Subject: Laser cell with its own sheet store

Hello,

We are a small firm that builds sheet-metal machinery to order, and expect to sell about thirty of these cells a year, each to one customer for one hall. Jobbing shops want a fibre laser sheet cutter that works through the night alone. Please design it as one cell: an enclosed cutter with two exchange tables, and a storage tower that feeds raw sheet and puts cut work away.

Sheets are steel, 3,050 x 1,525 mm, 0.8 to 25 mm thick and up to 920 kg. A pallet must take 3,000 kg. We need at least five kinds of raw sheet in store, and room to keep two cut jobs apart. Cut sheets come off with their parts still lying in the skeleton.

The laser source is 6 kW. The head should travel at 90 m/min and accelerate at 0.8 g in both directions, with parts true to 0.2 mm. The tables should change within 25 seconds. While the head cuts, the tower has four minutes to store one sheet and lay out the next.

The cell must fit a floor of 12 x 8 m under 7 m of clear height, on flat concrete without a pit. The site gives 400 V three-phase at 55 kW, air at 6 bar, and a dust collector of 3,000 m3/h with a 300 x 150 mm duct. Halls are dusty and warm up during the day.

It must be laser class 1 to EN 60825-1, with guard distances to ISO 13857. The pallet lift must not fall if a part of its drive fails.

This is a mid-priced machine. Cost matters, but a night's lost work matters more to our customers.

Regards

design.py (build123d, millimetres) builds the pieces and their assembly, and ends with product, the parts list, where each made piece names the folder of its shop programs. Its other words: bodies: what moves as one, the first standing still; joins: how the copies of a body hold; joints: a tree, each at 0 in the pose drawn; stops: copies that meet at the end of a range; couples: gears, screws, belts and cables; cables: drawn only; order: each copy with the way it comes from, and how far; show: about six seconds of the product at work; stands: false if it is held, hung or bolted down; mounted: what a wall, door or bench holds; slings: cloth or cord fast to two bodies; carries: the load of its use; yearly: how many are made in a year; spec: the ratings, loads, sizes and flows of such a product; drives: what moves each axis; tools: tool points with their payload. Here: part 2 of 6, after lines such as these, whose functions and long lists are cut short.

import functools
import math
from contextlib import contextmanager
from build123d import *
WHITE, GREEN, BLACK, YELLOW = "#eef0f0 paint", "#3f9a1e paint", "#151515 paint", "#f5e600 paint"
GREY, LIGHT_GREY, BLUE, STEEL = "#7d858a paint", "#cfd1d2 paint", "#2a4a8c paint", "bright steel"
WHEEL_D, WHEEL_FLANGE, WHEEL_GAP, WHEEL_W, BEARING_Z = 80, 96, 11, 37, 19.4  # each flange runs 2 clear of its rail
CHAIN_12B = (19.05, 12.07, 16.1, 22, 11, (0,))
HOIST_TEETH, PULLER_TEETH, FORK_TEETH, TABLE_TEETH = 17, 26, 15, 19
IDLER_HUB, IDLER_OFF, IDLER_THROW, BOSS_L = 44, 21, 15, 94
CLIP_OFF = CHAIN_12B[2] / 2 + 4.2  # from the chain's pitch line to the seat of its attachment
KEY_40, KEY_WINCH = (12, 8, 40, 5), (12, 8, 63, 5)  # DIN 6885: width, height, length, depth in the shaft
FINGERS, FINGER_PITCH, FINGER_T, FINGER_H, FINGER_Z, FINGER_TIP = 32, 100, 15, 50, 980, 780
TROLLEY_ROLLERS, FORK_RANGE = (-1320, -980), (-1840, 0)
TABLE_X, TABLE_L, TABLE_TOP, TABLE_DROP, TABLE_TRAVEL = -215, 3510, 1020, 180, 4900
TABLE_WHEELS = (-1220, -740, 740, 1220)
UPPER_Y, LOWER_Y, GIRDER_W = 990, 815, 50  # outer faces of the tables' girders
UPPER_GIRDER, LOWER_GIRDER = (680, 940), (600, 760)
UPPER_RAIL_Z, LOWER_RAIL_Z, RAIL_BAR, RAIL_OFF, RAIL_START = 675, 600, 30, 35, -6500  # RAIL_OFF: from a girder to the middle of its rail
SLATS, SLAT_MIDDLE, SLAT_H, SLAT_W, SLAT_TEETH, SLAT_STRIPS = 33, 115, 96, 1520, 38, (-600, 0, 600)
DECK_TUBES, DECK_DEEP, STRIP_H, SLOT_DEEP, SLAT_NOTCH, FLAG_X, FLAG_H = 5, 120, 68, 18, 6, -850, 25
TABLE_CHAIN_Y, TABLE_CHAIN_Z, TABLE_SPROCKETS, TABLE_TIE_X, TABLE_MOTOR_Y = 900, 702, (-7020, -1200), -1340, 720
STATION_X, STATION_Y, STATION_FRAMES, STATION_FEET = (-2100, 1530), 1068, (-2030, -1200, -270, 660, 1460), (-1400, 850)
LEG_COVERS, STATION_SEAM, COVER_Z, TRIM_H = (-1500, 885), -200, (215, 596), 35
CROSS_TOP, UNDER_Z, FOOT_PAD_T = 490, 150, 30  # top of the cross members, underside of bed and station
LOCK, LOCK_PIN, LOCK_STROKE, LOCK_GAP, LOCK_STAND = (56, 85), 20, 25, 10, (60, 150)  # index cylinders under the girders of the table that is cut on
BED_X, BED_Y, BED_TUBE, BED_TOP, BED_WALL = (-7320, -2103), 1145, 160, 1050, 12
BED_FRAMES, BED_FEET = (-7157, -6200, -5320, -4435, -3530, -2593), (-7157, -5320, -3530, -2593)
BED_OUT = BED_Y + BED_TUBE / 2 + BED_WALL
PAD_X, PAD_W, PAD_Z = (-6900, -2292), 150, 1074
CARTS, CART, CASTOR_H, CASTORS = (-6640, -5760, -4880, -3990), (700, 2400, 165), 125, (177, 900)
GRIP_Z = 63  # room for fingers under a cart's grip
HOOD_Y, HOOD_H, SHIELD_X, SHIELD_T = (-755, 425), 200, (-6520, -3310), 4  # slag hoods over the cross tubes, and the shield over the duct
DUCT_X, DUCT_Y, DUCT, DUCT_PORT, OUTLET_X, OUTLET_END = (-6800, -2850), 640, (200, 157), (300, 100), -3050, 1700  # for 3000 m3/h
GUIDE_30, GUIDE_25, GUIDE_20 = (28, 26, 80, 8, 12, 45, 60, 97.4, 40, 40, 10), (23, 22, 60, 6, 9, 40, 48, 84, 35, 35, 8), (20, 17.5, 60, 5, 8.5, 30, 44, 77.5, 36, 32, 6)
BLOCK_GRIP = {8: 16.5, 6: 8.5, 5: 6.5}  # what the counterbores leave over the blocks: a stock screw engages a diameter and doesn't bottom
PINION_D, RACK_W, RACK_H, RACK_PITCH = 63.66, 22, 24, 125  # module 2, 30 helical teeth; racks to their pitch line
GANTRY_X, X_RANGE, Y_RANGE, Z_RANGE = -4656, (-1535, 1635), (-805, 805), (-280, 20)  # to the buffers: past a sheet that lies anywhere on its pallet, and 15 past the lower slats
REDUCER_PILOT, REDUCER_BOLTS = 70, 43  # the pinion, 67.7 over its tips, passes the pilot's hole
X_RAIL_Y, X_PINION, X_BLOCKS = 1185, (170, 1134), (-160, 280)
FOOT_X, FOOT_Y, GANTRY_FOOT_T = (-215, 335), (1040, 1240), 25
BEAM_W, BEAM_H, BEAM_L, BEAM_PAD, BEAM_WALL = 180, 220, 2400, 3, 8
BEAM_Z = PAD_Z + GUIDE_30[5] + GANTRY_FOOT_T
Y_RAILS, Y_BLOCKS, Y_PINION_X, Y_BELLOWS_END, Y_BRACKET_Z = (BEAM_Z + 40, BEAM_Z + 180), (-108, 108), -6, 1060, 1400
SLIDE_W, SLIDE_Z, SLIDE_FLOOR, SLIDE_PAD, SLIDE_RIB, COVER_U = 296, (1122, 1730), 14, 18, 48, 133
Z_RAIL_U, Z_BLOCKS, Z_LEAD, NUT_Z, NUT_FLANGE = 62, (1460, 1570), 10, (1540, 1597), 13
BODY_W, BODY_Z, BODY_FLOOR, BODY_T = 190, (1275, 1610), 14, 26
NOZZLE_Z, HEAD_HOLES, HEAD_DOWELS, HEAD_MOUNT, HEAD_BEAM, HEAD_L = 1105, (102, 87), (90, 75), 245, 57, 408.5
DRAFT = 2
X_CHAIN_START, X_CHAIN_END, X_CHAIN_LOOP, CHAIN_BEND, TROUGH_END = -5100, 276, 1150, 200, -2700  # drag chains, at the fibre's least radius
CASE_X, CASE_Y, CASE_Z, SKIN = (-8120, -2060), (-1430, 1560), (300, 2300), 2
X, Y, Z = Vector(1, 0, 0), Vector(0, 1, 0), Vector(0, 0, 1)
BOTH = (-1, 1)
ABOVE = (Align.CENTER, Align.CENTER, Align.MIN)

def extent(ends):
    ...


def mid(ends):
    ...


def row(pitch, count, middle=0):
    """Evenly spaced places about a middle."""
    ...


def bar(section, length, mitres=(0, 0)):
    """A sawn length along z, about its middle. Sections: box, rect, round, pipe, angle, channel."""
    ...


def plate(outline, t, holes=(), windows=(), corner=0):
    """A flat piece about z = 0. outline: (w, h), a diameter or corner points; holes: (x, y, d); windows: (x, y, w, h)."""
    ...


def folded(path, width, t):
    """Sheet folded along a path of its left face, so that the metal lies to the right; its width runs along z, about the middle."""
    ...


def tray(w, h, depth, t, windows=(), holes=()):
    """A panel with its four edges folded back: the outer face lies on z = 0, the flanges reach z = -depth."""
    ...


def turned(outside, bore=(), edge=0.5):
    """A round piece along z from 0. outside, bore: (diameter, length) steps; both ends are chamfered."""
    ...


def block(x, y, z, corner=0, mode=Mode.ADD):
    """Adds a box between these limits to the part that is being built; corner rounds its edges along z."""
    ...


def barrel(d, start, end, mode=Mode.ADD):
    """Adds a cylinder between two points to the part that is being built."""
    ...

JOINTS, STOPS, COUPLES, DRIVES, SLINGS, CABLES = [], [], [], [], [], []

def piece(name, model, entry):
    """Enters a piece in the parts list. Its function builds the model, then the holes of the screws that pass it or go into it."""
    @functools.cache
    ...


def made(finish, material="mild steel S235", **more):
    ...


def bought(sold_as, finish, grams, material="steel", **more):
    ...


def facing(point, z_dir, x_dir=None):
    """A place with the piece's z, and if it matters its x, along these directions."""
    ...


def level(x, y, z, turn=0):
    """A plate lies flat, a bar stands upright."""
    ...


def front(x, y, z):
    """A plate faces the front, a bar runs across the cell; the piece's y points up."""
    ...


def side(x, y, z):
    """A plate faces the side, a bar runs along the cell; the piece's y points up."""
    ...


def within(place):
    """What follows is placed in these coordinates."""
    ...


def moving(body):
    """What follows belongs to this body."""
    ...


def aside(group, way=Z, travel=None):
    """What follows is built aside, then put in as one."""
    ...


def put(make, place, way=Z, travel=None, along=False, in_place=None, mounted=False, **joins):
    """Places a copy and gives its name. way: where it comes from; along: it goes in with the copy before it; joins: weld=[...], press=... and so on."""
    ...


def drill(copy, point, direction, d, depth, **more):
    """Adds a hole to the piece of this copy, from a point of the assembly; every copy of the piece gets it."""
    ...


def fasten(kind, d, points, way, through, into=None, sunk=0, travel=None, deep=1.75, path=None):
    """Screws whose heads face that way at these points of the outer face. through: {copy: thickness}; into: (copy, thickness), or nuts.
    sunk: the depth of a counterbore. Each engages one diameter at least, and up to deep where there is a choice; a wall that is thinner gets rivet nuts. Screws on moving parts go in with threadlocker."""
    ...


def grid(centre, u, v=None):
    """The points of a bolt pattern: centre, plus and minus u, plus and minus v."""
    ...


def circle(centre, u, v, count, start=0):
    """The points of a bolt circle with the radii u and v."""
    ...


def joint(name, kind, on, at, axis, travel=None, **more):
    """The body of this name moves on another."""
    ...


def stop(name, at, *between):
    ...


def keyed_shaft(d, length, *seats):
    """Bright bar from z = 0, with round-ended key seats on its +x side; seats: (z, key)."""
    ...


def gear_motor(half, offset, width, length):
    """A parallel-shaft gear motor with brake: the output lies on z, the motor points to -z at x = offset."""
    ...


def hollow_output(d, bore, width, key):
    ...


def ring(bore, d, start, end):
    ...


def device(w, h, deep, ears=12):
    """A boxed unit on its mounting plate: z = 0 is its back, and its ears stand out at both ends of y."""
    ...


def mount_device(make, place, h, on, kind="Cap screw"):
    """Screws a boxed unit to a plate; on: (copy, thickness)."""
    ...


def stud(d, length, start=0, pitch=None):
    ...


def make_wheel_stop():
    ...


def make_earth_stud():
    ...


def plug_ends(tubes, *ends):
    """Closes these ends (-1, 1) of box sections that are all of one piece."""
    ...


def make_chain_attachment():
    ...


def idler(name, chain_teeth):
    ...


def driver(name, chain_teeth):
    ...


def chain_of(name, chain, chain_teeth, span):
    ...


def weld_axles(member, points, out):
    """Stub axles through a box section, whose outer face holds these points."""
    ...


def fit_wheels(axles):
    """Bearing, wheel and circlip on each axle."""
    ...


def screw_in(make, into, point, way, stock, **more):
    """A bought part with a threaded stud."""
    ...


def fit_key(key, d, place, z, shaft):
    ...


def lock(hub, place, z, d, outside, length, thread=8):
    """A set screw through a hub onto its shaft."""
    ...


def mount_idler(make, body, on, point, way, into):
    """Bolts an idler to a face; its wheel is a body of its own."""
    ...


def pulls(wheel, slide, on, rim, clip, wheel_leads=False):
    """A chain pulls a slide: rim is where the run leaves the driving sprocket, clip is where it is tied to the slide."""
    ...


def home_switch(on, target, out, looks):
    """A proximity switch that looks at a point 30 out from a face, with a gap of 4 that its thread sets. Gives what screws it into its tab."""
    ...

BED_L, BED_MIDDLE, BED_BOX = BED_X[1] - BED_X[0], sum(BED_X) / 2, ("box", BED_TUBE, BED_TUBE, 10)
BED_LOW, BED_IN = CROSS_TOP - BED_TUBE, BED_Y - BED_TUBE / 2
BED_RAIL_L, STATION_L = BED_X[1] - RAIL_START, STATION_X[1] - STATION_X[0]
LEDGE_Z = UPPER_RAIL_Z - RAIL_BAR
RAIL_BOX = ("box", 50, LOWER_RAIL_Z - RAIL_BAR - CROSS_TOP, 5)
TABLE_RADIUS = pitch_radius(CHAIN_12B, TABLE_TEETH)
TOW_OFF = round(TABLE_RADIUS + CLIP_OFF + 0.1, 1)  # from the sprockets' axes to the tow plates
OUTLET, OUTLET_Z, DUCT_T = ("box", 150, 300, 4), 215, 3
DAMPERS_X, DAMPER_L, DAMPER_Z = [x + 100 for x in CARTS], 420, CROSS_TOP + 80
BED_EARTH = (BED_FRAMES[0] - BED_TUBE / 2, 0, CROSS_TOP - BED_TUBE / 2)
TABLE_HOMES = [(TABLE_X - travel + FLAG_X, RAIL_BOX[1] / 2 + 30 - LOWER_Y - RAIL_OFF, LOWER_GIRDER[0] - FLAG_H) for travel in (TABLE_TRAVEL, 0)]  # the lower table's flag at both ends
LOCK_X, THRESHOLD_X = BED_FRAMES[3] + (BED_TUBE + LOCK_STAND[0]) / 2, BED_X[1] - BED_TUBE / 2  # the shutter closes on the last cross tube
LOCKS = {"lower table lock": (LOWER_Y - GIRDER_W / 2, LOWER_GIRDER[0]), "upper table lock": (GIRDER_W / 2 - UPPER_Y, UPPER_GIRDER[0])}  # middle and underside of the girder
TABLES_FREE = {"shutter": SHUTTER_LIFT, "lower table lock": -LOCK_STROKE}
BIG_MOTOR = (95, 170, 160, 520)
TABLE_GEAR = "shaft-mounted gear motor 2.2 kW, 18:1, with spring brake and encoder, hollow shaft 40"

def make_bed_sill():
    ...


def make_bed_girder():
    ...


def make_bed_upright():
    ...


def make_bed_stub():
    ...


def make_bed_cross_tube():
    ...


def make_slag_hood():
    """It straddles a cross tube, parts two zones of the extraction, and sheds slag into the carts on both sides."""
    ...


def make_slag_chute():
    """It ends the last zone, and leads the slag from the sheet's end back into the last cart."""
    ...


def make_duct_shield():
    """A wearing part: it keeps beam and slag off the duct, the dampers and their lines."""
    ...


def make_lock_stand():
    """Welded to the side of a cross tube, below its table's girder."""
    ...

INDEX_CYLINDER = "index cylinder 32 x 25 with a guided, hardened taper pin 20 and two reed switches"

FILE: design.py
@bought(INDEX_CYLINDER, "aluminium", 560, "aluminium")
def make_lock_cylinder():
    with BuildPart() as part:
        block((-LOCK[0] / 2, LOCK[0] / 2), (-LOCK[0] / 2, LOCK[0] / 2), (0, 7), corner=3)
        barrel(44, (0, 0, 7), (0, 0, LOCK[1]))
        barrel(32, (0, 0, 10), (0, 0, 20 + LOCK_STROKE), Mode.SUBTRACT)
        barrel(LOCK_PIN + 0.05, (0, 0, 20), (0, 0, LOCK[1]), Mode.SUBTRACT)
    return part.part


@bought(INDEX_CYLINDER, STEEL, 220)
def make_lock_pin():
    """Drawn back; its taper draws the table in from 3 off its place."""
    with BuildPart() as part:
        barrel(31.95, (0, 0, 10), (0, 0, 20))
        barrel(LOCK_PIN, (0, 0, 20), (0, 0, LOCK[1]))
        with Locations((0, 0, LOCK[1])):
            Cone(LOCK_PIN / 2, LOCK_PIN / 2 - 3, 7, align=ABOVE)
    return part.part


@made(BLACK)
def make_bed_wall():
    return plate((BED_L, BED_TOP - BED_LOW), BED_WALL)


def rail_pad():
    """Ground flat for rail and rack."""
    return bar(("rect", PAD_W, PAD_Z - BED_TOP), PAD_X[1] - PAD_X[0])


@made(BLACK, "structural steel S355")
def make_front_rail_pad():
    return rail_pad()


@made(BLACK, "structural steel S355")
def make_rear_rail_pad():
    return rail_pad()


@made(BLACK)
def make_bellows_plate():
    return plate((170, BEAM_Z - BED_TOP), 6, corner=3)


@made(BLACK)
def make_foot_pad():
    return bar(("rect", 150, FOOT_PAD_T), BED_TUBE)


@bought("steel machine mount M24, pad 170, with lock nut", BLACK, 4300, threads=stud(24, 26))
def make_machine_mount():
    floor = UNDER_Z - FOOT_PAD_T
    with BuildPart() as part:
        barrel(24, (0, 0, -26), (0, 0, floor - 20))
        with BuildSketch():
            RegularPolygon(23, 6, major_radius=False)
        extrude(amount=45)
        barrel(56, (0, 0, floor - 45), (0, 0, floor - 20))
        barrel(170, (0, 0, floor - 20), (0, 0, floor))
    return part.part


@made(BLACK)
def make_rail_ledge():
    return bar(("angle", 60, 60, 8), BED_RAIL_L)


@made(BLACK)
def make_bed_rail_box():
    return bar(RAIL_BOX, BED_RAIL_L)


@made(BLACK, "structural steel S355")
def make_bed_rail():
    return bar(("rect", RAIL_BAR, RAIL_BAR), BED_RAIL_L)


@made(BLACK)
def make_fume_duct():
    """A channel with a port for each damper in its front wall, and the way out in its floor."""
    half = DUCT[0] / 2
    with BuildPart() as part:
        add(folded([(half, DUCT[1]), (half, 0), (-half, 0), (-half, DUCT[1])], extent(DUCT_X), DUCT_T))
        with Locations(*[(-half, DAMPER_Z - CROSS_TOP, x - mid(DUCT_X)) for x in DAMPERS_X]):
            Box(3 * DUCT_T, DUCT_PORT[1], DUCT_PORT[0], mode=Mode.SUBTRACT)
        with Locations((0, 0, OUTLET_X - mid(DUCT_X))):
            Box(OUTLET[1] - 10, 3 * DUCT_T, OUTLET[2] - 10, mode=Mode.SUBTRACT)
    return part.part


@made(BLACK)
def make_duct_lid():
    return plate((extent(DUCT_X), DUCT[0]), DUCT_T)


@made(BLACK)
def make_duct_end():
    return plate((DUCT[0], DUCT[1] + DUCT_T), DUCT_T, corner=2)


@made(BLACK)
def make_duct_drop():
    return bar(OUTLET, CROSS_TOP - OUTLET_Z, (45, 0))


@made(BLACK)
def make_duct_outlet():
    """The site's dust collector is joined to its end."""
    return bar(OUTLET, OUTLET_END - DUCT_Y, (45, 0))


@bought("pneumatic louvre damper 300 x 100 with 24 V valve", "aluminium", 2200, "aluminium")
def make_damper():
    """It opens while the head cuts over it."""
    with BuildPart() as part:
        add(device(140, DAMPER_L, 30))
        for z in ((0, 12), (15, 30)):
            block((-DUCT_PORT[1] / 2, DUCT_PORT[1] / 2), (-DUCT_PORT[0] / 2, DUCT_PORT[0] / 2), z, mode=Mode.SUBTRACT)
    return part.part


@made(BLACK)
def make_table_motor_plate():
    return plate((BED_TUBE, TABLE_CHAIN_Z + 80 - CROSS_TOP), 12, corner=4)


@bought(TABLE_GEAR, "#1d2c4d paint", 55000, "cast iron")
def make_table_motor():
    return gear_motor(*BIG_MOTOR)


@bought(TABLE_GEAR, STEEL, 1900)
def make_table_output():
    return hollow_output(60, 40, BIG_MOTOR[2], KEY_40)


TABLE_SHAFT_Y = TABLE_MOTOR_Y - BIG_MOTOR[2] / 2
TABLE_KEYS = (BIG_MOTOR[2] / 2, TABLE_CHAIN_Y + 20 - TABLE_SHAFT_Y)


@made(STEEL, "steel C45")
def make_table_shaft():
    return keyed_shaft(40, TABLE_KEYS[1] + 25, *[(z, KEY_40) for z in TABLE_KEYS])


make_table_sprocket, make_table_idler = driver("Table", TABLE_TEETH), idler("Table", TABLE_TEETH)
make_table_chain = chain_of("Table", CHAIN_12B, TABLE_TEETH, TABLE_SPROCKETS[1] - TABLE_SPROCKETS[0])


# ---- scrap carts

HANDLE_RUN = Vector(0, -230, GRIP_Z - CASTOR_H - 20)


@made(BLACK)
def make_cart_pan():
    return tray(*CART, 3, holes=[(0, 0, 10)])  # drain hole


@bought("cast iron castor 90 with weld-on plate, 125 high", "blackened steel", 1500, "cast iron")
def make_castor():
    with BuildPart() as part:
        block((-40, 40), (-50, 50), (0, 5), corner=8)
        for s in BOTH:
            block(sorted((s * 18, s * 22)), (-25, 25), (5, CASTOR_H - 30))
        barrel(90, (-16, 0, CASTOR_H - 45), (16, 0, CASTOR_H - 45))
        barrel(12, (-26, 0, CASTOR_H - 45), (26, 0, CASTOR_H - 45))
    return part.part


@made(BLACK)
def make_cart_drawbar():
    slope = math.degrees(math.atan2(-HANDLE_RUN.Z, -HANDLE_RUN.Y))
    return bar(("rect", 12, 20), HANDLE_RUN.length - 18, (slope, slope))


@made(BLACK)
def make_cart_grip():
    return bar(("rect", 16, 16), 220)


# ---- outer station

STATION_BOX = ("box", 80, 80, 5)


@made(BLACK)
def make_station_sill():
    return bar(STATION_BOX, STATION_L)


@made(BLACK)
def make_station_girder():
    return bar(("box", 100, 100, 5), STATION_L)


@made(BLACK)
def make_station_upright():
    return bar(STATION_BOX, LEDGE_Z - 100 - UNDER_Z - 80)


@made(BLACK)
def make_station_cross_tube():
    return bar(STATION_BOX, 2 * (STATION_Y - 80))


@made(BLACK)
def make_station_rail_box():
    return bar(RAIL_BOX, STATION_L)


@made(BLACK, "structural steel S355")
def make_station_rail():
    return bar(("rect", RAIL_BAR, RAIL_BAR), STATION_L)


@made(BLACK)
def make_idler_plate():
    return bar(("rect", 80, 16), TABLE_CHAIN_Z + 45 - CROSS_TOP)


@made(BLACK)
def make_station_tie():
    """Ties the station to the bed against the chain's pull, and keeps their rails in line"""
    return plate((165, 90), 12, corner=5)


COVERS_X = ((STATION_X[0], STATION_SEAM - 1), (STATION_SEAM + 1, STATION_X[1]))


@made(LIGHT_GREY)
def make_left_station_cover():
    return plate((COVERS_X[0][1] - COVERS_X[0][0], COVER_Z[1] - COVER_Z[0]), SKIN)


@made(LIGHT_GREY)
def make_right_station_cover():
    return plate((COVERS_X[1][1] - COVERS_X[1][0], COVER_Z[1] - COVER_Z[0]), SKIN)


@made(GREEN)
def make_station_trim():
    return plate((STATION_L, TRIM_H), SKIN)


@made(LIGHT_GREY)
def make_leg_cover():
    return tray(360, 530, 50, SKIN, holes=[(0, 165, 12)])


# ---- tables

DECK_Z, DECK_X = TABLE_TOP - DECK_DEEP, row((TABLE_L - 60) / (DECK_TUBES - 1), DECK_TUBES)


@made(BLACK)
def make_upper_girder():
    return bar(("box", GIRDER_W, UPPER_GIRDER[1] - UPPER_GIRDER[0], 4), TABLE_L)


@made(BLACK)
def make_lower_girder():
    return bar(("box", GIRDER_W, LOWER_GIRDER[1] - LOWER_GIRDER[0], 5), TABLE_L)


def girder_cap(girder):
    return plate((GIRDER_W - 4, extent(girder) - 4), 3, holes=[(0, 12 - extent(girder) / 2, 5)], corner=8)


@made(BLACK)
def make_upper_girder_cap():
    return girder_cap(UPPER_GIRDER)


@made(BLACK)
def make_lower_girder_cap():
    return girder_cap(LOWER_GIRDER)


@made(BLACK)
def make_upper_deck_tube():
    return bar(("box", 60, 40, 5), 2 * (UPPER_Y - GIRDER_W))


@made(BLACK)
def make_lower_deck_tube():
    return bar(("box", 60, 40, 5), 2 * (LOWER_Y - GIRDER_W))


@made(BLACK)
def make_slat_strip():
    """Slotted for the slats, and notched over the deck tubes."""
    slots = [(x, STRIP_H / 2, 3.6, 2 * SLOT_DEEP) for x in row(FINGER_PITCH, SLATS, SLAT_MIDDLE)]
    return plate((TABLE_L, STRIP_H), 4, windows=slots + [(x, -STRIP_H / 2, 61, 80) for x in DECK_X])


@made("dark steel")
def make_slat():
    """Its notches straddle the strips, so that it can't creep along its slots."""
    pitch = SLAT_W / SLAT_TEETH
    teeth = [point for y in reversed(row(pitch, SLAT_TEETH)) for point in ((y + pitch / 2, SLAT_H - 18), (y + 1, SLAT_H), (y - 1, SLAT_H))]
    return plate([(-SLAT_W / 2, 0), (SLAT_W / 2, 0), *teeth, (-SLAT_W / 2, SLAT_H - 18)], 3, windows=[(y, 0, 6, 2 * SLAT_NOTCH) for y in SLAT_STRIPS])


@made(BLACK)
def make_wheel_skirt():
    return folded([(0, 0), (58, 0), (58, -145)], TABLE_L, 3)


@made(BLACK)
def make_switch_flag():
    return bar(("rect", 25, FLAG_H), 40)


@made(BLACK)
def make_upper_tow_plate():
    return plate((60, UPPER_Y - GIRDER_W - TABLE_CHAIN_Y + 32), 12)


@made(BLACK)
def make_lower_tow_plate():
    return plate((60, TABLE_CHAIN_Y + 32 - LOWER_Y), 12)


# ================================================================ gantry: pieces

RAIL_SPARE, BUFFER_L, BUFFER_BLOCK = 10, 40, 60  # rail beyond the blocks' travel; on X and Y it runs on under the buffers
PLEAT = 15
X_BELLOWS_W, X_BELLOWS_Y, FABRIC = 160, X_RAIL_Y - 35, 0.5  # over rail and rack
RACK = "helical rack and pinion set, module 2, hardened, 30-tooth pinion"
BALL_SCREW = "ball screw 20 x 10 with flanged nut, ends machined"
SCREW_BRACKET = "motor bracket for a 60 flange with paired angular contact bearings 15 and lock nut"
SCREW_SUPPORT = "floating end support with sealed ball bearing 15"
Z_MOTOR = "servo motor 400 W, 1.27 N m, with spring brake and absolute encoder"
SLIDE_BACK = -BEAM_W / 2 - BEAM_PAD - GUIDE_25[5]
BODY_BACK = SLIDE_RIB + GUIDE_20[5]
SUPPORT_TOP, BRACKET_Z = NUT_Z[0] + Z_RANGE[0], BODY_Z[1] + Z_RANGE[1]
HEAD_CENTRE = NOZZLE_Z + HEAD_MOUNT
BEAM_TOP = BEAM_Z + BEAM_H + BEAM_PAD
Y_RACK_X = Y_PINION_X + (PINION_D + RACK_W) / 2 + 0.2
X_RACK_Y = X_PINION[1] - (PINION_D + RACK_W) / 2 - 0.2


def rail_span(size, blocks, travel, spare=RAIL_SPARE):
    reach = size[7] / 2 + spare
    return blocks[0] + travel[0] - reach, blocks[1] + travel[1] + reach


def guide(axis, size, span, make_block=None):
    """A profile rail along x on z = 0, and its block on the same origin, unless it takes another guide's."""
    wide, high, _, _, _, top, block_w, block_l = size[:8]
    length = span[1] - span[0]

    def rail():
        with BuildPart() as part:
            block((-length / 2, length / 2), (-wide / 2, wide / 2), (0, high))
            for s in BOTH:
                block((-length / 2, length / 2), sorted((s * wide / 2, s * (wide / 2 - 2))), (0.35 * high, 0.65 * high), mode=Mode.SUBTRACT)
        return part.part

    def carriage():
        with BuildPart() as part:
            block((-block_l / 2, block_l / 2), (-block_w / 2, block_w / 2), (5, top))
            block((-block_l, block_l), (-wide / 2 - 0.05, wide / 2 + 0.05), (0, high + 0.05), mode=Mode.SUBTRACT)
            for s in BOTH:
                block((-block_l / 2, block_l / 2), sorted((s * (wide / 2 + 1), s * (wide / 2 - 1.9))), (0.35 * high + 0.05, 0.65 * high - 0.05))
        return part.part
    entry = {"bought": f"linear guide, size {5 * math.ceil(wide / 5)}, four ball rows, cut to length, with wiped blocks", "material": "bearing steel", "finish": STEEL}
    return piece(f"{axis} rail", rail, {**entry, "grams": round(0.0062 * wide * high * length)}), make_block or piece(f"{axis} block", carriage, {**entry, "grams": round(0.0033 * block_w * block_l * top)})


def rack_of(axis, travel):
    length = travel[1] - travel[0] + 200
    return piece(f"{axis} rack", lambda: Pos(0, 0, RACK_H / 2) * plate((length, RACK_W), RACK_H), {"bought": RACK, "material": "steel", "finish": "blackened steel", "grams": round(4 * length)})


def servo_gear(axis, watts, flange, length, reach, grams):
    """A servo on a planetary reducer, face on z = 0; the output reaches so far toward -z."""
    def case():
        with BuildPart() as part:
            barrel(REDUCER_PILOT - 0.1, (0, 0, -3), (0, 0, 0))
            barrel(100, (0, 0, 0), (0, 0, 95))
            block((-flange / 2, flange / 2), (-flange / 2, flange / 2), (95, 110 + length), corner=flange / 8)
            barrel(22, (0, 0, 80 + length), (flange / 2 + 25, 0, 80 + length))  # plug
            barrel(22.2, (0, 0, -3), (0, 0, 40), Mode.SUBTRACT)
        return part.part
    sold_as = f"servo gear motor {watts} W with absolute encoder and 5:1 planetary reducer"
    return (piece(f"{axis} motor", case, {"bought": sold_as, "material": "aluminium and steel", "finish": BLACK, "grams": grams}),
            piece(f"{axis} motor shaft", lambda: Pos(0, 0, -reach) * turned([(22.05, reach + 39.9)]), {"bought": sold_as, "material": "steel", "finish": STEEL, "grams": 3 * (reach + 40)}))


def bellows(axis, length, width, travel):
    """A pleated cover from x = 0, between two end frames that reach down to z = 0."""
    folds = 2 * math.ceil(math.sqrt((length + max(travel)) ** 2 - length ** 2) / PLEAT / 2 + 2)
    pleats = [(FABRIC + k * (length - 2 * FABRIC) / folds, 33 - FABRIC - PLEAT * (k % 2)) for k in range(folds + 1)]
    outline = [(0, 0), (FABRIC, 0), *pleats, (length - FABRIC, 0), (length, 0), (length, 33), *[(x, z + FABRIC) for x, z in reversed(pleats)], (0, 33)]
    return piece(f"{axis} bellows", lambda: Rot(90, 0, 0) * plate(outline, width), {"bought": f"fireproof bellows {width} wide for a travel of {extent(travel)}, with self-adhesive end frames", "material": "fabric", "finish": "black fabric", "grams": round(length * width / 1500)})


X_SPAN, Y_SPAN, Z_SPAN = rail_span(GUIDE_30, X_BLOCKS, X_RANGE, BUFFER_L), rail_span(GUIDE_25, Y_BLOCKS, Y_RANGE, BUFFER_L), rail_span(GUIDE_20, Z_BLOCKS, Z_RANGE)
x_guide, y_guide, z_guide = guide("X", GUIDE_30, X_SPAN), guide("Y", GUIDE_25, Y_SPAN), guide("Z", GUIDE_20, Z_SPAN)
make_x_rack, make_y_rack = rack_of("X", X_RANGE), rack_of("Y", Y_RANGE)
x_servo, y_servo = servo_gear("X", 1300, 130, 180, BEAM_Z - PAD_Z - 2, 11500), servo_gear("Y", 750, 80, 150, Y_BRACKET_Z + 15 - BEAM_TOP - 2, 5800)
Y_BELLOWS_START = Y_BLOCKS[1] + GUIDE_25[7] / 2
make_x_bellows, make_y_bellows = bellows("X", GANTRY_X + FOOT_X[0] - PAD_X[0], X_BELLOWS_W, X_RANGE), bellows("Y", Y_BELLOWS_END - Y_BELLOWS_START, 190, Y_RANGE)


@bought(RACK, STEEL, 470)
def make_pinion():
    return turned([(PINION_D, RACK_H - 2)], [(22, RACK_H - 2)])


@bought("end stop for profile rails: steel block with a polyurethane buffer 40 long", "blackened steel", 440, "steel")
def make_rail_buffer():
    """Two of them take the gantry's 339 J in 28 of stroke, with 12 kN each at most."""
    with BuildPart() as part:
        block((0, BUFFER_BLOCK), (-13, 13), (0, 38))
        block((-BUFFER_L, 0), (-13, 13), (27, 38))
    return part.part


BEAM_RAIL_PADS = [z - BEAM_Z for z in Y_RAILS]
BEAM_CELLS = [((BEAM_WALL - BEAM_W / 2, BEAM_W / 2 - BEAM_WALL), (BEAM_WALL, BEAM_H - BEAM_WALL))]


def beam_outline(stock=0):
    """The tube's section, with two welded pads for the rails and one for the rack."""
    half, pad = BEAM_W / 2, BEAM_PAD + stock
    rack_pad = [(round(Y_RACK_X) + u, BEAM_H + v) for u, v in ((15, 0), (15, pad), (-15, pad), (-15, 0))]
    rail_pads = [(-half - u, z + v) for z in reversed(BEAM_RAIL_PADS) for u, v in ((0, 14), (pad, 14), (pad, -14), (0, -14))]
    return [(-half, 0), (half, 0), (half, BEAM_H), *rack_pad, (-half, BEAM_H), *rail_pads]


@made(GREY)
def make_beam():
    """Steel like the bed, so that both grow alike in the warm. Drawn in one piece with its pads, which are milled once they are welded on."""
    return plate(beam_outline(), BEAM_L, windows=[(sum(x) / 2, sum(z) / 2, x[1] - x[0], z[1] - z[0]) for x, z in BEAM_CELLS])


def gantry_foot():
    return bar(("rect", extent(FOOT_Y), GANTRY_FOOT_T), extent(FOOT_X))


@made("aluminium", "aluminium 6061-T6")
def make_front_gantry_foot():
    return gantry_foot()


@made("aluminium", "aluminium 6061-T6")
def make_rear_gantry_foot():
    return gantry_foot()


@made("aluminium", "aluminium 6063-T6")
def make_bellows_angle():
    return bar(("angle", 60, 40, 5), 190)


@made(GREY)
def make_chain_bracket():
    """Carries the moving end of the drag chain."""
    end, y = X_CHAIN_END + 65, BEAM_L / 2
    return plate([(-80, y - 70), (-10, y - 70), (-10, y + 130), (end, y + 130), (end, y + 225), (-80, y + 225)], 10, corner=10)


@made("aluminium", "aluminium 6061-T6")
def make_y_motor_bracket():
    return bar(("angle", 180, 100, 15), 140)


def casting(width, z, floor, ribs, stock=0):
    """A flat-backed casting: its back lies on z = 0; ribs: (u, width, (from, to), height). stock: machining allowance on back and ribs."""
    with BuildPart() as part:
        with BuildSketch():
            with Locations((0, sum(z) / 2)):
                RectangleRounded(width, z[1] - z[0], 10)
        extrude(amount=floor, taper=DRAFT)
        if stock:
            with BuildSketch():
                with Locations((0, sum(z) / 2)):
                    RectangleRounded(width, z[1] - z[0], 10)
            extrude(amount=-stock, taper=DRAFT)
        for u, wide, span, high in ribs:
            with BuildSketch(Plane.XY.offset(floor)):
                with Locations((u, sum(span) / 2)):
                    RectangleRounded(wide, extent(span), 6)
            extrude(amount=high + stock - floor, taper=DRAFT)
        deck = part.faces().filter_by(Plane.XY).filter_by_position(Axis.Z, floor - 0.1, floor + 0.1)[0]
        fillet([edge for wire in deck.inner_wires() for edge in wire.edges()], 3)
    return part.part


SLIDE_SPAN = (0, extent(SLIDE_Z))
SLIDE_RIBS = ([(s * Z_RAIL_U, 26, (6, SLIDE_SPAN[1] - 6), SLIDE_RIB) for s in BOTH] + [(s * COVER_U, 16, (260, SLIDE_SPAN[1] - 10), SLIDE_RIB) for s in BOTH]
              + [(0, 64, (SUPPORT_TOP - 35 - SLIDE_Z[0], SUPPORT_TOP + 10 - SLIDE_Z[0]), SLIDE_PAD), (0, 64, (BRACKET_Z - 5 - SLIDE_Z[0], SLIDE_SPAN[1] - 6), SLIDE_PAD)])
BODY_SPAN = (BODY_Z[0] - HEAD_CENTRE, BODY_Z[1] - HEAD_CENTRE)
BODY_RIBS = [(0, 128, (-62, 62), BODY_T)] + [(s * Z_RAIL_U, 14, (75, BODY_SPAN[1] - 8), BODY_T) for s in BOTH]


@made("cast aluminium", "aluminium A356")
def make_y_slide(stock=0):
    return casting(SLIDE_W, SLIDE_SPAN, SLIDE_FLOOR, SLIDE_RIBS, stock)


@made("cast aluminium", "aluminium A356")
def make_z_body(stock=0):
    return casting(BODY_W, BODY_SPAN, BODY_FLOOR, BODY_RIBS, stock)


SCREW_STEPS = [(15.02, 23), (20, BRACKET_Z - SUPPORT_TOP - 0.2), (15.02, 30), (12, 22)]
SCREW_H = SLIDE_RIB - SLIDE_PAD  # from the supports' feet to the screw


@bought(BALL_SCREW, STEEL, 1000)
def make_ball_screw():
    return turned(SCREW_STEPS)


@bought(BALL_SCREW, STEEL, 380)
def make_ball_nut():
    with BuildPart() as part:
        barrel(58, (0, 0, 0), (0, 0, NUT_FLANGE))
        block((-40, 40), (-22, 22), (0, NUT_FLANGE), mode=Mode.INTERSECT)
        barrel(35.95, (0, 0, -45), (0, 0, 0))
        barrel(20.1, (0, 0, -45), (0, 0, NUT_FLANGE), Mode.SUBTRACT)
    return part.part


@bought("nut housing for a 20 mm screw, bore 36", "aluminium", 330, "aluminium")
def make_nut_housing():
    with BuildPart() as part:
        block((-28, 28), (-GUIDE_20[5], 26), (NUT_Z[0] - NUT_Z[1], 0))
        barrel(36, (0, 0, NUT_Z[0] - NUT_Z[1]), (0, 0, 0), Mode.SUBTRACT)
    return part.part


@bought(SCREW_BRACKET, "blackened steel", 1500)
def make_screw_bracket():
    high = SLIDE_Z[1] - BRACKET_Z
    with BuildPart() as part:
        block((-31, 31), (-30, SCREW_H), (0, high))
        block((-19, 19), (-30, 19), (30, high - 10), mode=Mode.SUBTRACT)  # room for the coupling
        barrel(24.2, (0, 0, 0), (0, 0, 30), Mode.SUBTRACT)
        barrel(50, (0, 0, high - 10), (0, 0, high), Mode.SUBTRACT)
    return part.part


@bought(SCREW_BRACKET, STEEL, 55)
def make_bracket_ring():
    return ring(15, 24, 0, 28)


@bought(SCREW_SUPPORT, "blackened steel", 480)
def make_screw_support():
    with BuildPart() as part:
        block((-31, 31), (-20, SCREW_H), (-25, 0))
        barrel(24.2, (0, 0, -25), (0, 0, 0), Mode.SUBTRACT)
    return part.part


@bought(SCREW_SUPPORT, STEEL, 40)
def make_support_ring():
    return ring(15, 24, -20, 0)


@bought("jaw coupling 12 to 14, outside 30", "aluminium", 65, "aluminium")
def make_screw_coupling():
    return turned([(30, 46)], [(12, 22), (14, 24)])


@bought(Z_MOTOR, BLACK, 1750, "aluminium and steel")
def make_z_motor():
    with BuildPart() as part:
        barrel(49.95, (0, 0, -3), (0, 0, 0))
        block((-30, 30), (-30, 30), (0, 8), corner=3)
        barrel(58, (0, 0, 8), (0, 0, 155))
        barrel(14.2, (0, 0, -3), (0, 0, 30), Mode.SUBTRACT)
    return part.part


@bought(Z_MOTOR, STEEL, 85)
def make_z_motor_shaft():
    return Pos(0, 0, -42) * turned([(14, 71.9)])


@bought("autofocus cutting head 6 kW, QBH, 200 lens, with capacitive height sensor", "aluminium", 3000, "aluminium")
def make_cutting_head():
    """The origin lies amid the four screws on its mounting face."""
    with BuildPart() as part:
        block((-60, 60), (-55, 55), (0, 12), corner=5)
        block((-42, 42), (-120, 85), (0, 108.5), corner=6)
        block((-36, 36), (-60, 79), (14, 102), mode=Mode.SUBTRACT)  # room of the lenses
        barrel(60, (0, -190, HEAD_BEAM), (0, -120, HEAD_BEAM))  # sensor body
        with Locations(Plane((0, -190, HEAD_BEAM), z_dir=-Y)):
            Cone(24, 3, HEAD_MOUNT - 190, align=ABOVE)  # ceramic ring and nozzle
        barrel(40, (0, 85, HEAD_BEAM), (0, HEAD_L - HEAD_MOUNT, HEAD_BEAM))  # fibre socket
    return part.part


make_dowel = piece("Dowel", lambda: turned([(5, 12)], edge=0.4), {"bought": "ISO2338 5x12"})
make_beam_dowel = piece("Beam dowel", lambda: turned([(10, 24)], edge=0.8), {"bought": "ISO2338 10x24"})


@made(WHITE)
def make_z_cover():
    wall, deep = COVER_U - 17, 180
    return folded([(-COVER_U - 10, 1.5), (-wall, 1.5), (-wall, deep), (wall, deep), (wall, 1.5), (COVER_U + 10, 1.5)], 500, 1.5)


# ================================================================ bed, station, tables and gantry: assembly

def stand_on_mounts(tubes, points):
    pads = [put(make_foot_pad, side(x, y, UNDER_Z - FOOT_PAD_T / 2), -Z, weld=tube) for tube, (x, y) in zip(tubes, points)]
    for pad, (x, y) in zip(pads, points):
        screw_in(make_machine_mount, pad, Vector(x, y, UNDER_Z - FOOT_PAD_T), -Z, FOOT_PAD_T, mounted=True)


def table_rails(make, x, ledges, boxes, stop_x):
    """The four rails of bed or station, and the blocks that the wheels run against."""
    stops = []
    for outer, top, carriers in ((LOWER_Y, LOWER_RAIL_Z, boxes), (UPPER_Y, UPPER_RAIL_Z, ledges)):
        rails = [put(make, side(x, s * (outer + RAIL_OFF), top - RAIL_BAR / 2), weld=carrier) for s, carrier in zip(BOTH, carriers)]
        stops.append([put(make_wheel_stop, level(stop_x, s * (outer + RAIL_OFF), top + 27.5), weld=rail) for s, rail in zip(BOTH, rails)][0])
    return stops


def table_lock(name, stand, out):
    """A pin rises into a girder of the table that stands in the cutter; out: how far it is drawn out."""
    y, under = LOCKS[name]
    z = under - LOCK_GAP - LOCK[1]
    case = put(make_lock_cylinder, level(LOCK_X, y, z))
    with moving(name):
        pin = put(make_lock_pin, level(LOCK_X, y, z + out), along=True)
    fasten("Cap screw", 5, grid((LOCK_X, y, z + 7), X * 21, Y * 21), Z, {case: 7}, (stand, LOCK_STAND[1]), travel=90)
    joint(name, "slide", "frame", (LOCK_X, y, z), Z, (-out, LOCK_STROKE - out))
    for end in JOINTS[-1]["range"]:
        stop(name, end, pin, case)
    # A piston of 32 at 6 bar gives 480 N.
    DRIVES.append({"joint": name, "by": [case, pin], "rated": 480, "peak": 480, "speed": 100})


def bed():
    rail_x = (RAIL_START + BED_X[1]) / 2
    with aside("bed"):
        crosses = [put(make_bed_cross_tube, front(x, 0, CROSS_TOP - BED_TUBE / 2)) for x in (*BED_FRAMES, THRESHOLD_X)]
        sills = [put(make_bed_sill, side(BED_MIDDLE, s * BED_Y, CROSS_TOP - BED_TUBE / 2), Y * s, weld=crosses) for s in BOTH]
        stubs = {(x, s * BED_Y): put(make_bed_stub, level(x, s * BED_Y, (BED_LOW + UNDER_Z) / 2), -Z, weld=sill) for s, sill in zip(BOTH, sills) for x in BED_FRAMES}
        uprights = [[put(make_bed_upright, level(x, s * BED_Y, (BED_TOP - 200 + CROSS_TOP) / 2), weld=sill) for x in BED_FRAMES] for s, sill in zip(BOTH, sills)]
        girders = [put(make_bed_girder, side(BED_MIDDLE, s * BED_Y, BED_TOP - 100), weld=posts) for s, posts in zip(BOTH, uprights)]
        walls = [put(make_bed_wall, front(BED_MIDDLE, s * (BED_OUT - BED_WALL / 2), (BED_TOP + BED_LOW) / 2), Y * s, weld=[sill, girder]) for s, sill, girder in zip(BOTH, sills, girders)]
        pads = [put(make, side(sum(PAD_X) / 2, s * BED_Y, (PAD_Z + BED_TOP) / 2), weld=girder) for s, make, girder in zip(BOTH, (make_front_rail_pad, make_rear_rail_pad), girders)]
        ends = {(s, t): put(make_bellows_plate, side(PAD_X[t > 0] + 3 * t, s * BED_Y, (BEAM_Z + BED_TOP) / 2), weld=pad) for s, pad in zip(BOTH, pads) for t in BOTH}
        ledges = [put(make_rail_ledge, facing((rail_x, s * BED_IN, LEDGE_Z), X * s, -Y * s), -Y * s, weld=posts[1:]) for s, posts in zip(BOTH, uprights)]
        boxes = [put(make_bed_rail_box, side(rail_x, s * (LOWER_Y + RAIL_OFF), CROSS_TOP + RAIL_BOX[2] / 2), weld=crosses[1:]) for s in BOTH]
        stops = table_rails(make_bed_rail, rail_x, ledges, boxes, TABLE_X - TABLE_TRAVEL + TABLE_WHEELS[0] - (WHEEL_D + RAIL_BAR) / 2)
        duct = put(make_fume_duct, side(mid(DUCT_X), DUCT_Y, CROSS_TOP), weld=crosses[1:5])
        put(make_duct_lid, level(mid(DUCT_X), DUCT_Y, CROSS_TOP + DUCT[1] + DUCT_T / 2), weld=duct)
        for t, x in zip(BOTH, DUCT_X):
            put(make_duct_end, side(x + t * DUCT_T / 2, DUCT_Y, CROSS_TOP + (DUCT[1] + DUCT_T) / 2), X * t, weld=duct)
        drop = put(make_duct_drop, facing((OUTLET_X, DUCT_Y, (CROSS_TOP + OUTLET_Z) / 2), Z, Y), -Z, weld=duct)
        put(make_duct_outlet, facing((OUTLET_X, (OUTLET_END + DUCT_Y) / 2, OUTLET_Z), Y, Z), -Z, weld=drop)
        for make, x, cross in zip((make_slag_hood,) * 3 + (make_slag_chute,), BED_FRAMES[1:], crosses[1:]):
            put(make, front(x, mid(HOOD_Y), CROSS_TOP), weld=cross)
        stands = {name: put(make_lock_stand, level(LOCK_X, y, under - LOCK_GAP - LOCK[1] - LOCK_STAND[1] / 2), X, weld=crosses[3]) for name, (y, under) in LOCKS.items()}
        put(make_earth_stud, facing(BED_EARTH, -X), -X, weld=crosses[0])
        motor_plate = put(make_table_motor_plate, front(BED_FRAMES[0], TABLE_SHAFT_Y + BIG_MOTOR[2] + 6, (TABLE_CHAIN_Z + 80 + CROSS_TOP) / 2), weld=crosses[0])
        fit_switch = home_switch(boxes[0], TABLE_HOMES[0], Y, Z)
        plug_ends(boxes, -1)
        feet = [point for point in stubs if point[0] in BED_FEET]
        stand_on_mounts([stubs[point] for point in feet], feet)
        fit_switch()
    for x in DAMPERS_X:
        mount_device(make_damper, facing((x, DUCT_Y - DUCT[0] / 2, DAMPER_Z), -Y, Z), DAMPER_L, (duct, DUCT_T))
    for x in row(extent(SHIELD_X) / 3, 3, mid(SHIELD_X)):
        shield = put(make_duct_shield, side(x, DUCT_Y, CROSS_TOP))
        fasten("Button screw", 5, grid((x, DUCT_Y + DUCT[0] / 2 + SHIELD_T, CROSS_TOP + 130), X * 380), Y, {shield: SHIELD_T}, (duct, DUCT_T))
    for name, out in zip(LOCKS, (LOCK_STROKE, 0)):
        table_lock(name, stands[name], out)
    return {"threshold": crosses[-1], "walls": walls, "pads": pads, "ends": ends, "stops": stops, "motor plate": motor_plate}

def scrap_cart(name, x):
    """It stands loose under the bed, and is drawn out to the front."""
    joint(name, "slide", "frame", (x, 0, CASTOR_H), Y, (-CART[1] - 200, 0), loose=True)
    with moving(name), within(Location((x, 0, CASTOR_H))), aside(name, -Y, CART[1] + 200):
        pan = put(make_cart_pan, facing((0, 0, 0), -Z))
        for point in grid((0, 0, 0), X * CASTORS[0], Y * CASTORS[1]):
            put(make_castor, facing(point, -Z), -Z, weld=pan)
        run = HANDLE_RUN.normalized()
        root = Vector(0, -CART[1] / 2, 14)
        drawbar = put(make_cart_drawbar, facing(root + run * (HANDLE_RUN.length - 18) / 2, run, X.cross(run)), -Y, weld=pan)
        put(make_cart_grip, side(*(root + run * (HANDLE_RUN.length - 18) - Y * 8)), -Y, weld=drawbar)


def station(base):
    middle, post_y = sum(STATION_X) / 2, STATION_Y - 40
    with aside("station"):
        sills = [put(make_station_sill, side(middle, s * post_y, UNDER_Z + 40)) for s in BOTH]
        uprights = [[put(make_station_upright, level(x, s * post_y, (LEDGE_Z - 20 + UNDER_Z) / 2, 90 + 90 * s), weld=sill) for x in STATION_FRAMES] for s, sill in zip(BOTH, sills)]
        crosses = [put(make_station_cross_tube, front(x, 0, CROSS_TOP - 40), weld=list(pair)) for x, pair in zip(STATION_FRAMES, zip(*uprights))]
        girders = [put(make_station_girder, side(middle, s * (STATION_Y - 50), LEDGE_Z - 50), weld=posts) for s, posts in zip(BOTH, uprights)]
        boxes = [put(make_station_rail_box, side(middle, s * (LOWER_Y + RAIL_OFF), CROSS_TOP + RAIL_BOX[2] / 2), weld=crosses) for s in BOTH]
        stops = table_rails(make_station_rail, middle, girders, boxes, TABLE_X + TABLE_WHEELS[-1] + (WHEEL_D + RAIL_BAR) / 2)
        idler_plate = put(make_idler_plate, level(TABLE_SPROCKETS[1], TABLE_CHAIN_Y + IDLER_OFF + 8, (TABLE_CHAIN_Z + 45 + CROSS_TOP) / 2), weld=crosses[1])
        ties = [put(make_station_tie, level(STATION_X[0] + 18, s * 600, CROSS_TOP + 6), weld=crosses[0]) for s in BOTH]
        fit_switch = home_switch(boxes[0], TABLE_HOMES[1], Y, Z)
        stand_on_mounts([sill for sill in sills for _ in STATION_FEET], [(x, s * (STATION_Y - 75)) for s in BOTH for x in STATION_FEET])
        fit_switch()
        plug_ends(sills, *BOTH)
        plug_ends(girders, *BOTH)
        plug_ends(boxes, 1)
    for s, tie in zip(BOTH, ties):
        fasten("Cap screw", 10, grid((BED_X[1] - 40, s * 600, CROSS_TOP + 12), Y * 25), Z, {tie: 12}, (base["threshold"], BED_BOX[3]))
    for s, girder, posts in zip(BOTH, girders, uprights):
        face, outer = s * (STATION_Y + SKIN / 2), s * (STATION_Y + SKIN)
        trim = put(make_station_trim, front(middle, face, COVER_Z[1] + TRIM_H / 2), Y * s)
        fasten("Button screw", 5, [(x, outer, COVER_Z[1] + TRIM_H / 2) for x in STATION_FRAMES], Y * s, {trim: SKIN}, (girder, 5))
        for make, span, leg_x in zip((make_left_station_cover, make_right_station_cover), COVERS_X, LEG_COVERS):
            with aside(f"station cover {s:+} {leg_x}", Y * s):
                cover = put(make, front(sum(span) / 2, face, sum(COVER_Z) / 2))
                put(make_leg_cover, facing((leg_x, outer + s * 50, 395), Y * s, -X * s), Y * s, weld=cover)
            fasten("Button screw", 5, [(x, outer, COVER_Z[1] - 22) for x in (span[0] + 70, span[1] - 70)], Y * s, {cover: SKIN}, (girder, 5))
            for x, post in zip(STATION_FRAMES, posts):
                if span[0] < x < span[1]:
                    fasten("Button screw", 5, [(x, outer, COVER_Z[0] + 65)], Y * s, {cover: SKIN}, (post, 5))
    return {"stops": stops, "idler plate": idler_plate}


def table(upper):
    name, x, drop = ("upper table", TABLE_X, 0) if upper else ("lower table", TABLE_X - TABLE_TRAVEL, TABLE_DROP)
    outer, girder_z, rail_z, up = (UPPER_Y, UPPER_GIRDER, UPPER_RAIL_Z, 1) if upper else (LOWER_Y, LOWER_GIRDER, LOWER_RAIL_Z, -1)
    tow_x, seat = x + TABLE_TIE_X - TABLE_X, TABLE_CHAIN_Z + up * TOW_OFF
    with moving(name):
        with aside(name, Z, 700):
            tubes = [put(make_upper_deck_tube if upper else make_lower_deck_tube, front(x + u, 0, DECK_Z - drop)) for u in DECK_X]
            girders = [put(make_upper_girder if upper else make_lower_girder, side(x, s * (outer - GIRDER_W / 2), sum(girder_z) / 2), Y * s, weld=tubes) for s in BOTH]
            for s, girder in zip(BOTH, girders):
                for t in BOTH:
                    put(make_upper_girder_cap if upper else make_lower_girder_cap, side(x + t * (TABLE_L + 3) / 2, s * (outer - GIRDER_W / 2), mid(girder_z)), X * t, weld=girder)
            lock_y, under = LOCKS[f"{name} lock"]
            drill(girders[lock_y > 0], (LOCK_X + upper * TABLE_TRAVEL, lock_y, under), Z, LOCK_PIN + 0.1, 6, reamed=True)
            strips = [put(make_slat_strip, front(x, y, DECK_Z - drop - 20 + STRIP_H / 2), weld=tubes) for y in SLAT_STRIPS]
            lane = (TABLE_CHAIN_Y - 32, outer - GIRDER_W) if upper else (outer, TABLE_CHAIN_Y + 32)
            tow = put(make_upper_tow_plate if upper else make_lower_tow_plate, level(tow_x, sum(lane) / 2, seat + up * 6), -Y * up, weld=girders[1])
            wheels = fit_wheels([axle for s, girder in zip(BOTH, girders) for axle in weld_axles(girder, [(x + u, s * outer, rail_z + WHEEL_D / 2) for u in TABLE_WHEELS], Y * s)])
            if upper:
                for s, girder in zip(BOTH, girders):
                    put(make_wheel_skirt, facing((x, s * outer, rail_z + 185), X * s, Y * s), weld=girder)
            else:
                put(make_switch_flag, side(*(Vector(TABLE_HOMES[0]) + Z * FLAG_H / 2)), -Z, weld=girders[0])
            clip = put(make_chain_attachment, facing((tow_x, TABLE_CHAIN_Y, seat - up * CLIP_OFF), -Z * up), -Z * up, 20)
            fasten("Cap screw", 6, grid((tow_x, TABLE_CHAIN_Y, seat - up * 4), Y * 21), -Z * up, {clip: 4}, (tow, 12))
        for u in row(FINGER_PITCH, SLATS, x + SLAT_MIDDLE):
            put(make_slat, side(u, 0, TABLE_TOP - drop - SLAT_H), rests=strips)
    joint(name, "slide", "frame", (x, 0, rail_z), X, (-TABLE_TRAVEL, 0) if upper else (0, TABLE_TRAVEL), lifts_off=True, **({"after": {"fork": FORK_RANGE[0], **TABLES_FREE}} if upper else {}))
    return wheels, (tow_x, TABLE_CHAIN_Y, TABLE_CHAIN_Z + up * TABLE_RADIUS)


def exchange(base, outside):
    """One chain moves both tables, the upper by its upper run and the lower by its lower run."""
    axis = facing((TABLE_SPROCKETS[0], TABLE_SHAFT_Y, TABLE_CHAIN_Z), Y, -X)
    with within(axis):
        with aside("table drive", Y, 500):
            case = put(make_table_motor, Pos(0, 0, BIG_MOTOR[2] / 2))
            with moving("table shaft"):
                output = put(make_table_output, Pos(0, 0, BIG_MOTOR[2] / 2), along=True)
                with aside("table shaft", Z, 200):
                    shaft = put(make_table_shaft, Location(), press=output)
                    for z in TABLE_KEYS:
                        fit_key(KEY_40, 40, Location(), z, shaft)
                wheel = put(make_table_sprocket, Pos(0, 0, TABLE_CHAIN_Y - TABLE_SHAFT_Y))
                lock(wheel, Location(), TABLE_KEYS[1] + 2, 40, 72, 16)
        fasten("Cap screw", 10, grid((TABLE_SPROCKETS[0] - BED_FRAMES[0] + 10, 0, BIG_MOTOR[2] + 12), X * 50, Y * 45), Z, {base["motor plate"]: 12}, (case, 18))
        joint("table shaft", "hinge", "frame", (0, 0, 0), Z)
    tail = mount_idler(make_table_idler, "table idler", "frame", (TABLE_SPROCKETS[1], TABLE_CHAIN_Y + IDLER_OFF, TABLE_CHAIN_Z), -Y, (outside["idler plate"], 16))
    for k, name in enumerate(("lower table", "upper table")):
        wheels, clip = table(upper=k)
        ends = JOINTS[-1]["range"]
        stop(name, ends[0], wheels[0], base["stops"][k])
        stop(name, ends[1], wheels[3], outside["stops"][k])
        pulls("table shaft", name, "frame", (TABLE_SPROCKETS[0], *clip[1:]), clip, wheel_leads=not k)
    loop = put(make_table_chain, front(sum(TABLE_SPROCKETS) / 2, TABLE_CHAIN_Y, TABLE_CHAIN_Z), in_place="threaded")
    COUPLES.append({"follows": "table idler", "drive": "table shaft", "between": [tail, wheel], "belt": loop})
    # 2.2 kW at 1430 rpm is 14.7 N m; through 18:1 at 92 % on a radius of 57.9 that is 4.2 kN and 480 mm/s.
    DRIVES.append({"joint": "upper table", "by": [case, output], "rated": 4200, "peak": 7300, "speed": 480, "brake": True})


def lay_guide(parts, size, span, blocks, body, into, buffers=True, way=Z):
    """Screws a rail down along x and runs its blocks on from the +x end. Gives the blocks and the two buffers."""
    high, pitch, d, sunk = size[1:5]
    rail = put(parts[0], Pos(sum(span) / 2, 0, 0), way)
    fasten("Cap screw", d, [(x, 0, high) for x in row(pitch, int((span[1] - span[0] - 20) / pitch) + 1, sum(span) / 2)], Z, {rail: high}, into, sunk)
    with moving(body):
        carriages = [put(parts[1], Pos(x, 0, 0), [X * (span[1] - x + size[7] / 2 + 2), Z * 60]) for x in blocks]
    ends = [put(make_rail_buffer, level(x, 0, 0, 90 - 90 * t)) for t, x in zip(BOTH, span) if buffers]
    for t, x, end in zip(BOTH, span, ends):
        fasten("Cap screw", 8, grid((x + t * BUFFER_BLOCK / 2, 0, 38), X * 16), Z, {end: 38}, into, sunk=24)
    return carriages, ends


def lay_rack(make, travel, into):
    rack_copy = put(make, Pos(sum(travel) / 2, 0, 0))
    fasten("Cap screw", 6, [(x, 0, RACK_H) for x in row(RACK_PITCH, int((travel[1] - travel[0] + 160) / RACK_PITCH) + 1, sum(travel) / 2)], Z, {rack_copy: RACK_H}, into, sunk=7)
    return rack_copy


def screw_to_block(carriage, size, centre, along, across, carrier, thickness):
    """Four screws through a carrier into a block; centre lies on the carrier's outer face."""
    fasten("Cap screw", size[3], grid(centre, along * size[8] / 2, across * size[9] / 2), Z, {carrier: thickness}, (carriage, size[10]), sunk=thickness - BLOCK_GRIP[size[3]])


def pinion_drive(name, axis, servo, place, carrier, thickness, reach):
    """A servo stands on a plate. It goes in and comes out with its pinion, which hangs below."""
    with within(place):
        drill(carrier, (0, 0, 0), -Z, REDUCER_PILOT, thickness)
        with aside(f"{name} drive"):
            case = put(servo[0], Location())
            with moving(name):
                shaft = put(servo[1], Location(), along=True)
                pinion = put(make_pinion, Pos(0, 0, -reach), -Z, 30, press=shaft)
        fasten("Cap screw", 6, circle((0, 0, -thickness), X * REDUCER_BOLTS, Y * REDUCER_BOLTS, 4, 45), -Z, {carrier: thickness}, (case, 14), sunk=thickness - 15)
        joint(name, "hinge", axis, (0, 0, 0), Z)
    return [case, shaft], pinion


def z_axis(slide):
    """In the slide's coordinates: x across, y up, z out from the slide's back."""
    blocks = []
    for s in BOTH:
        with within(facing((s * Z_RAIL_U, 0, SLIDE_RIB), Z, Y)):
            blocks += lay_guide(z_guide, GUIDE_20, Z_SPAN, Z_BLOCKS, "Z", (slide, SLIDE_RIB - 20), buffers=False)[0]
    with within(facing((0, 0, SLIDE_RIB), Y, X)):
        with aside("Z screw", -Y):
            with moving("Z screw"):
                spindle = put(make_ball_screw, Pos(0, 0, SUPPORT_TOP + 0.1 - SCREW_STEPS[0][1]))
            with moving("Z"):
                ball_nut = put(make_ball_nut, Pos(0, 0, NUT_Z[1]), along=True)
                housing = put(make_nut_housing, Pos(0, 0, NUT_Z[1]), -Z, 400)
                fasten("Cap screw", 5, [p for a in (30, -30) for p in circle((0, 0, NUT_Z[1] + NUT_FLANGE), X * 23.5, Y * 23.5, 2, a)], Z, {ball_nut: NUT_FLANGE}, (housing, 12), sunk=5.5)
            support = put(make_screw_support, Pos(0, 0, SUPPORT_TOP), -Z, 40)
            with moving("Z screw"):
                put(make_support_ring, Pos(0, 0, SUPPORT_TOP), along=True, press=spindle)
            bracket = put(make_screw_bracket, Pos(0, 0, BRACKET_Z))
            with moving("Z screw"):
                put(make_bracket_ring, Pos(0, 0, BRACKET_Z), along=True, press=spindle)
                coupling = put(make_screw_coupling, Pos(0, 0, BRACKET_Z + 34))
            case = put(make_z_motor, Pos(0, 0, SLIDE_Z[1]), travel=60)
            with moving("Z screw"):
                rotor = put(make_z_motor_shaft, Pos(0, 0, SLIDE_Z[1]), along=True)
                for z, d in ((43, 12), (70, 14)):
                    lock(coupling, Rot(0, 0, 180), BRACKET_Z + z, d, 30, 8, thread=5)
            fasten("Cap screw", 5, grid((0, 0, SLIDE_Z[1] + 8), X * 24.75, Y * 24.75), Z, {case: 8}, (bracket, 10))
        fasten("Cap screw", 6, grid((0, -20, SUPPORT_TOP - 12.5), X * 22), -Y, {support: 20 + SCREW_H}, (slide, SLIDE_PAD), sunk=7)
        fasten("Cap screw", 6, grid((0, -30, BRACKET_Z + 45), X * 25, Z * 28), -Y, {bracket: 30 + SCREW_H}, (slide, SLIDE_PAD), sunk=17)
        joint("Z screw", "hinge", "Y", (0, 0, BRACKET_Z), Z)
    with moving("Z"):
        body = put(make_z_body, Pos(0, HEAD_CENTRE, BODY_BACK))
        floor, face = BODY_BACK + BODY_FLOOR, BODY_BACK + BODY_T
        for carriage, centre in zip(blocks, [(s * Z_RAIL_U, z, floor) for s in BOTH for z in Z_BLOCKS]):
            screw_to_block(carriage, GUIDE_20, centre, Y, X, body, BODY_FLOOR)
        fasten("Cap screw", 5, grid((0, sum(NUT_Z) / 2 - 4, floor), X * 18, Y * 15), Z, {body: BODY_FLOOR}, (housing, 10), sunk=BODY_FLOOR - BLOCK_GRIP[5])
        pins = grid((0, HEAD_CENTRE, face), Vector(*HEAD_DOWELS) / 2)
        for point in pins:
            drill(body, point, -Z, 5, 6.5, reamed=True)
            put(make_dowel, Location(point - Z * 6.5), press=body)
        head = put(make_cutting_head, Pos(0, HEAD_CENTRE, face))
        for point in pins:
            drill(head, point, Z, 5.02, 6)
        fasten("Cap screw", 6, grid((0, HEAD_CENTRE, face + 12), X * HEAD_HOLES[0] / 2, Y * HEAD_HOLES[1] / 2), Z, {head: 12}, (body, BODY_T), sunk=6)
    cover = put(make_z_cover, facing((0, SLIDE_Z[1] - 100, SLIDE_RIB), -Y, X), travel=250)
    fasten("Button screw", 5, grid((0, SLIDE_Z[1] - 180, SLIDE_RIB + 1.5), X * COVER_U, Y * 140), Z, {cover: 1.5}, (slide, SLIDE_RIB))
    joint("Z", "slide", "Y", (0, Z_BLOCKS[0], SLIDE_RIB), Y, Z_RANGE)
    stop("Z", Z_RANGE[0], housing, support)
    stop("Z", Z_RANGE[1], ball_nut, bracket)
    COUPLES.append({"follows": "Z screw", "drive": "Z", "ratio": -360 / Z_LEAD, "between": [spindle, ball_nut], "unit": True})
    # 1.27 N m on a lead of 10 at 90 % is 720 N, and 3000 rpm is 500 mm/s.
    DRIVES.append({"joint": "Z", "by": [case, rotor], "rated": 720, "peak": 2150, "speed": 500, "brake": True})
    return head


def y_axis(blocks, buffers, rack_copy, angles):
    with moving("Y"):
        with within(facing((SLIDE_BACK, 0, 0), -X, -Y)):
            slide = put(make_y_slide, Pos(0, SLIDE_Z[0], 0))
            for carriage, centre in zip(blocks, [(-y, z, SLIDE_FLOOR) for z in Y_RAILS for y in Y_BLOCKS]):
                screw_to_block(carriage, GUIDE_25, centre, X, Y, slide, SLIDE_FLOOR)
        with aside("Y drive"):
            bracket = put(make_y_motor_bracket, front(SLIDE_BACK, 0, Y_BRACKET_Z))
            by, pinion = pinion_drive("Y pinion", "Y", y_servo, Pos(Y_PINION_X, 0, Y_BRACKET_Z + 15), bracket, 15, Y_BRACKET_Z + 13 - BEAM_TOP)
        fasten("Cap screw", 8, grid((SLIDE_BACK + 15, 0, Y_BRACKET_Z + 62), Y * 58, Z * 20), X, {bracket: 15}, (slide, 28))
        with within(facing((SLIDE_BACK, 0, 0), -X, -Y)):
            head = z_axis(slide)
    for s, angle, pair in zip(BOTH, angles, (blocks[::2], blocks[1::2])):
        cover = put(make_y_bellows, facing((SLIDE_BACK + 16, s * Y_BELLOWS_START, sum(Y_RAILS) / 2), -X, Y * s), -X, glue=[angle, *pair])
        SLINGS.append([cover, "X", "Y"])
    joint("Y", "slide", "X", (SLIDE_BACK, 0, sum(Y_RAILS) / 2), Y, Y_RANGE)
    for end, carriage, buffer in zip(Y_RANGE, blocks, buffers):
        stop("Y", end, carriage, buffer)
    COUPLES.append({"follows": "Y pinion", "drive": "Y", "ratio": -360 / math.pi / PINION_D, "between": [pinion, rack_copy], "unit": True})
    # 2.4 N m through 5:1 at 95 % on a radius of 31.8 is 355 N, and 2500 rpm is 1667 mm/s.
    DRIVES.append({"joint": "Y", "by": by, "rated": 355, "peak": 1060, "speed": 1667})
    return head
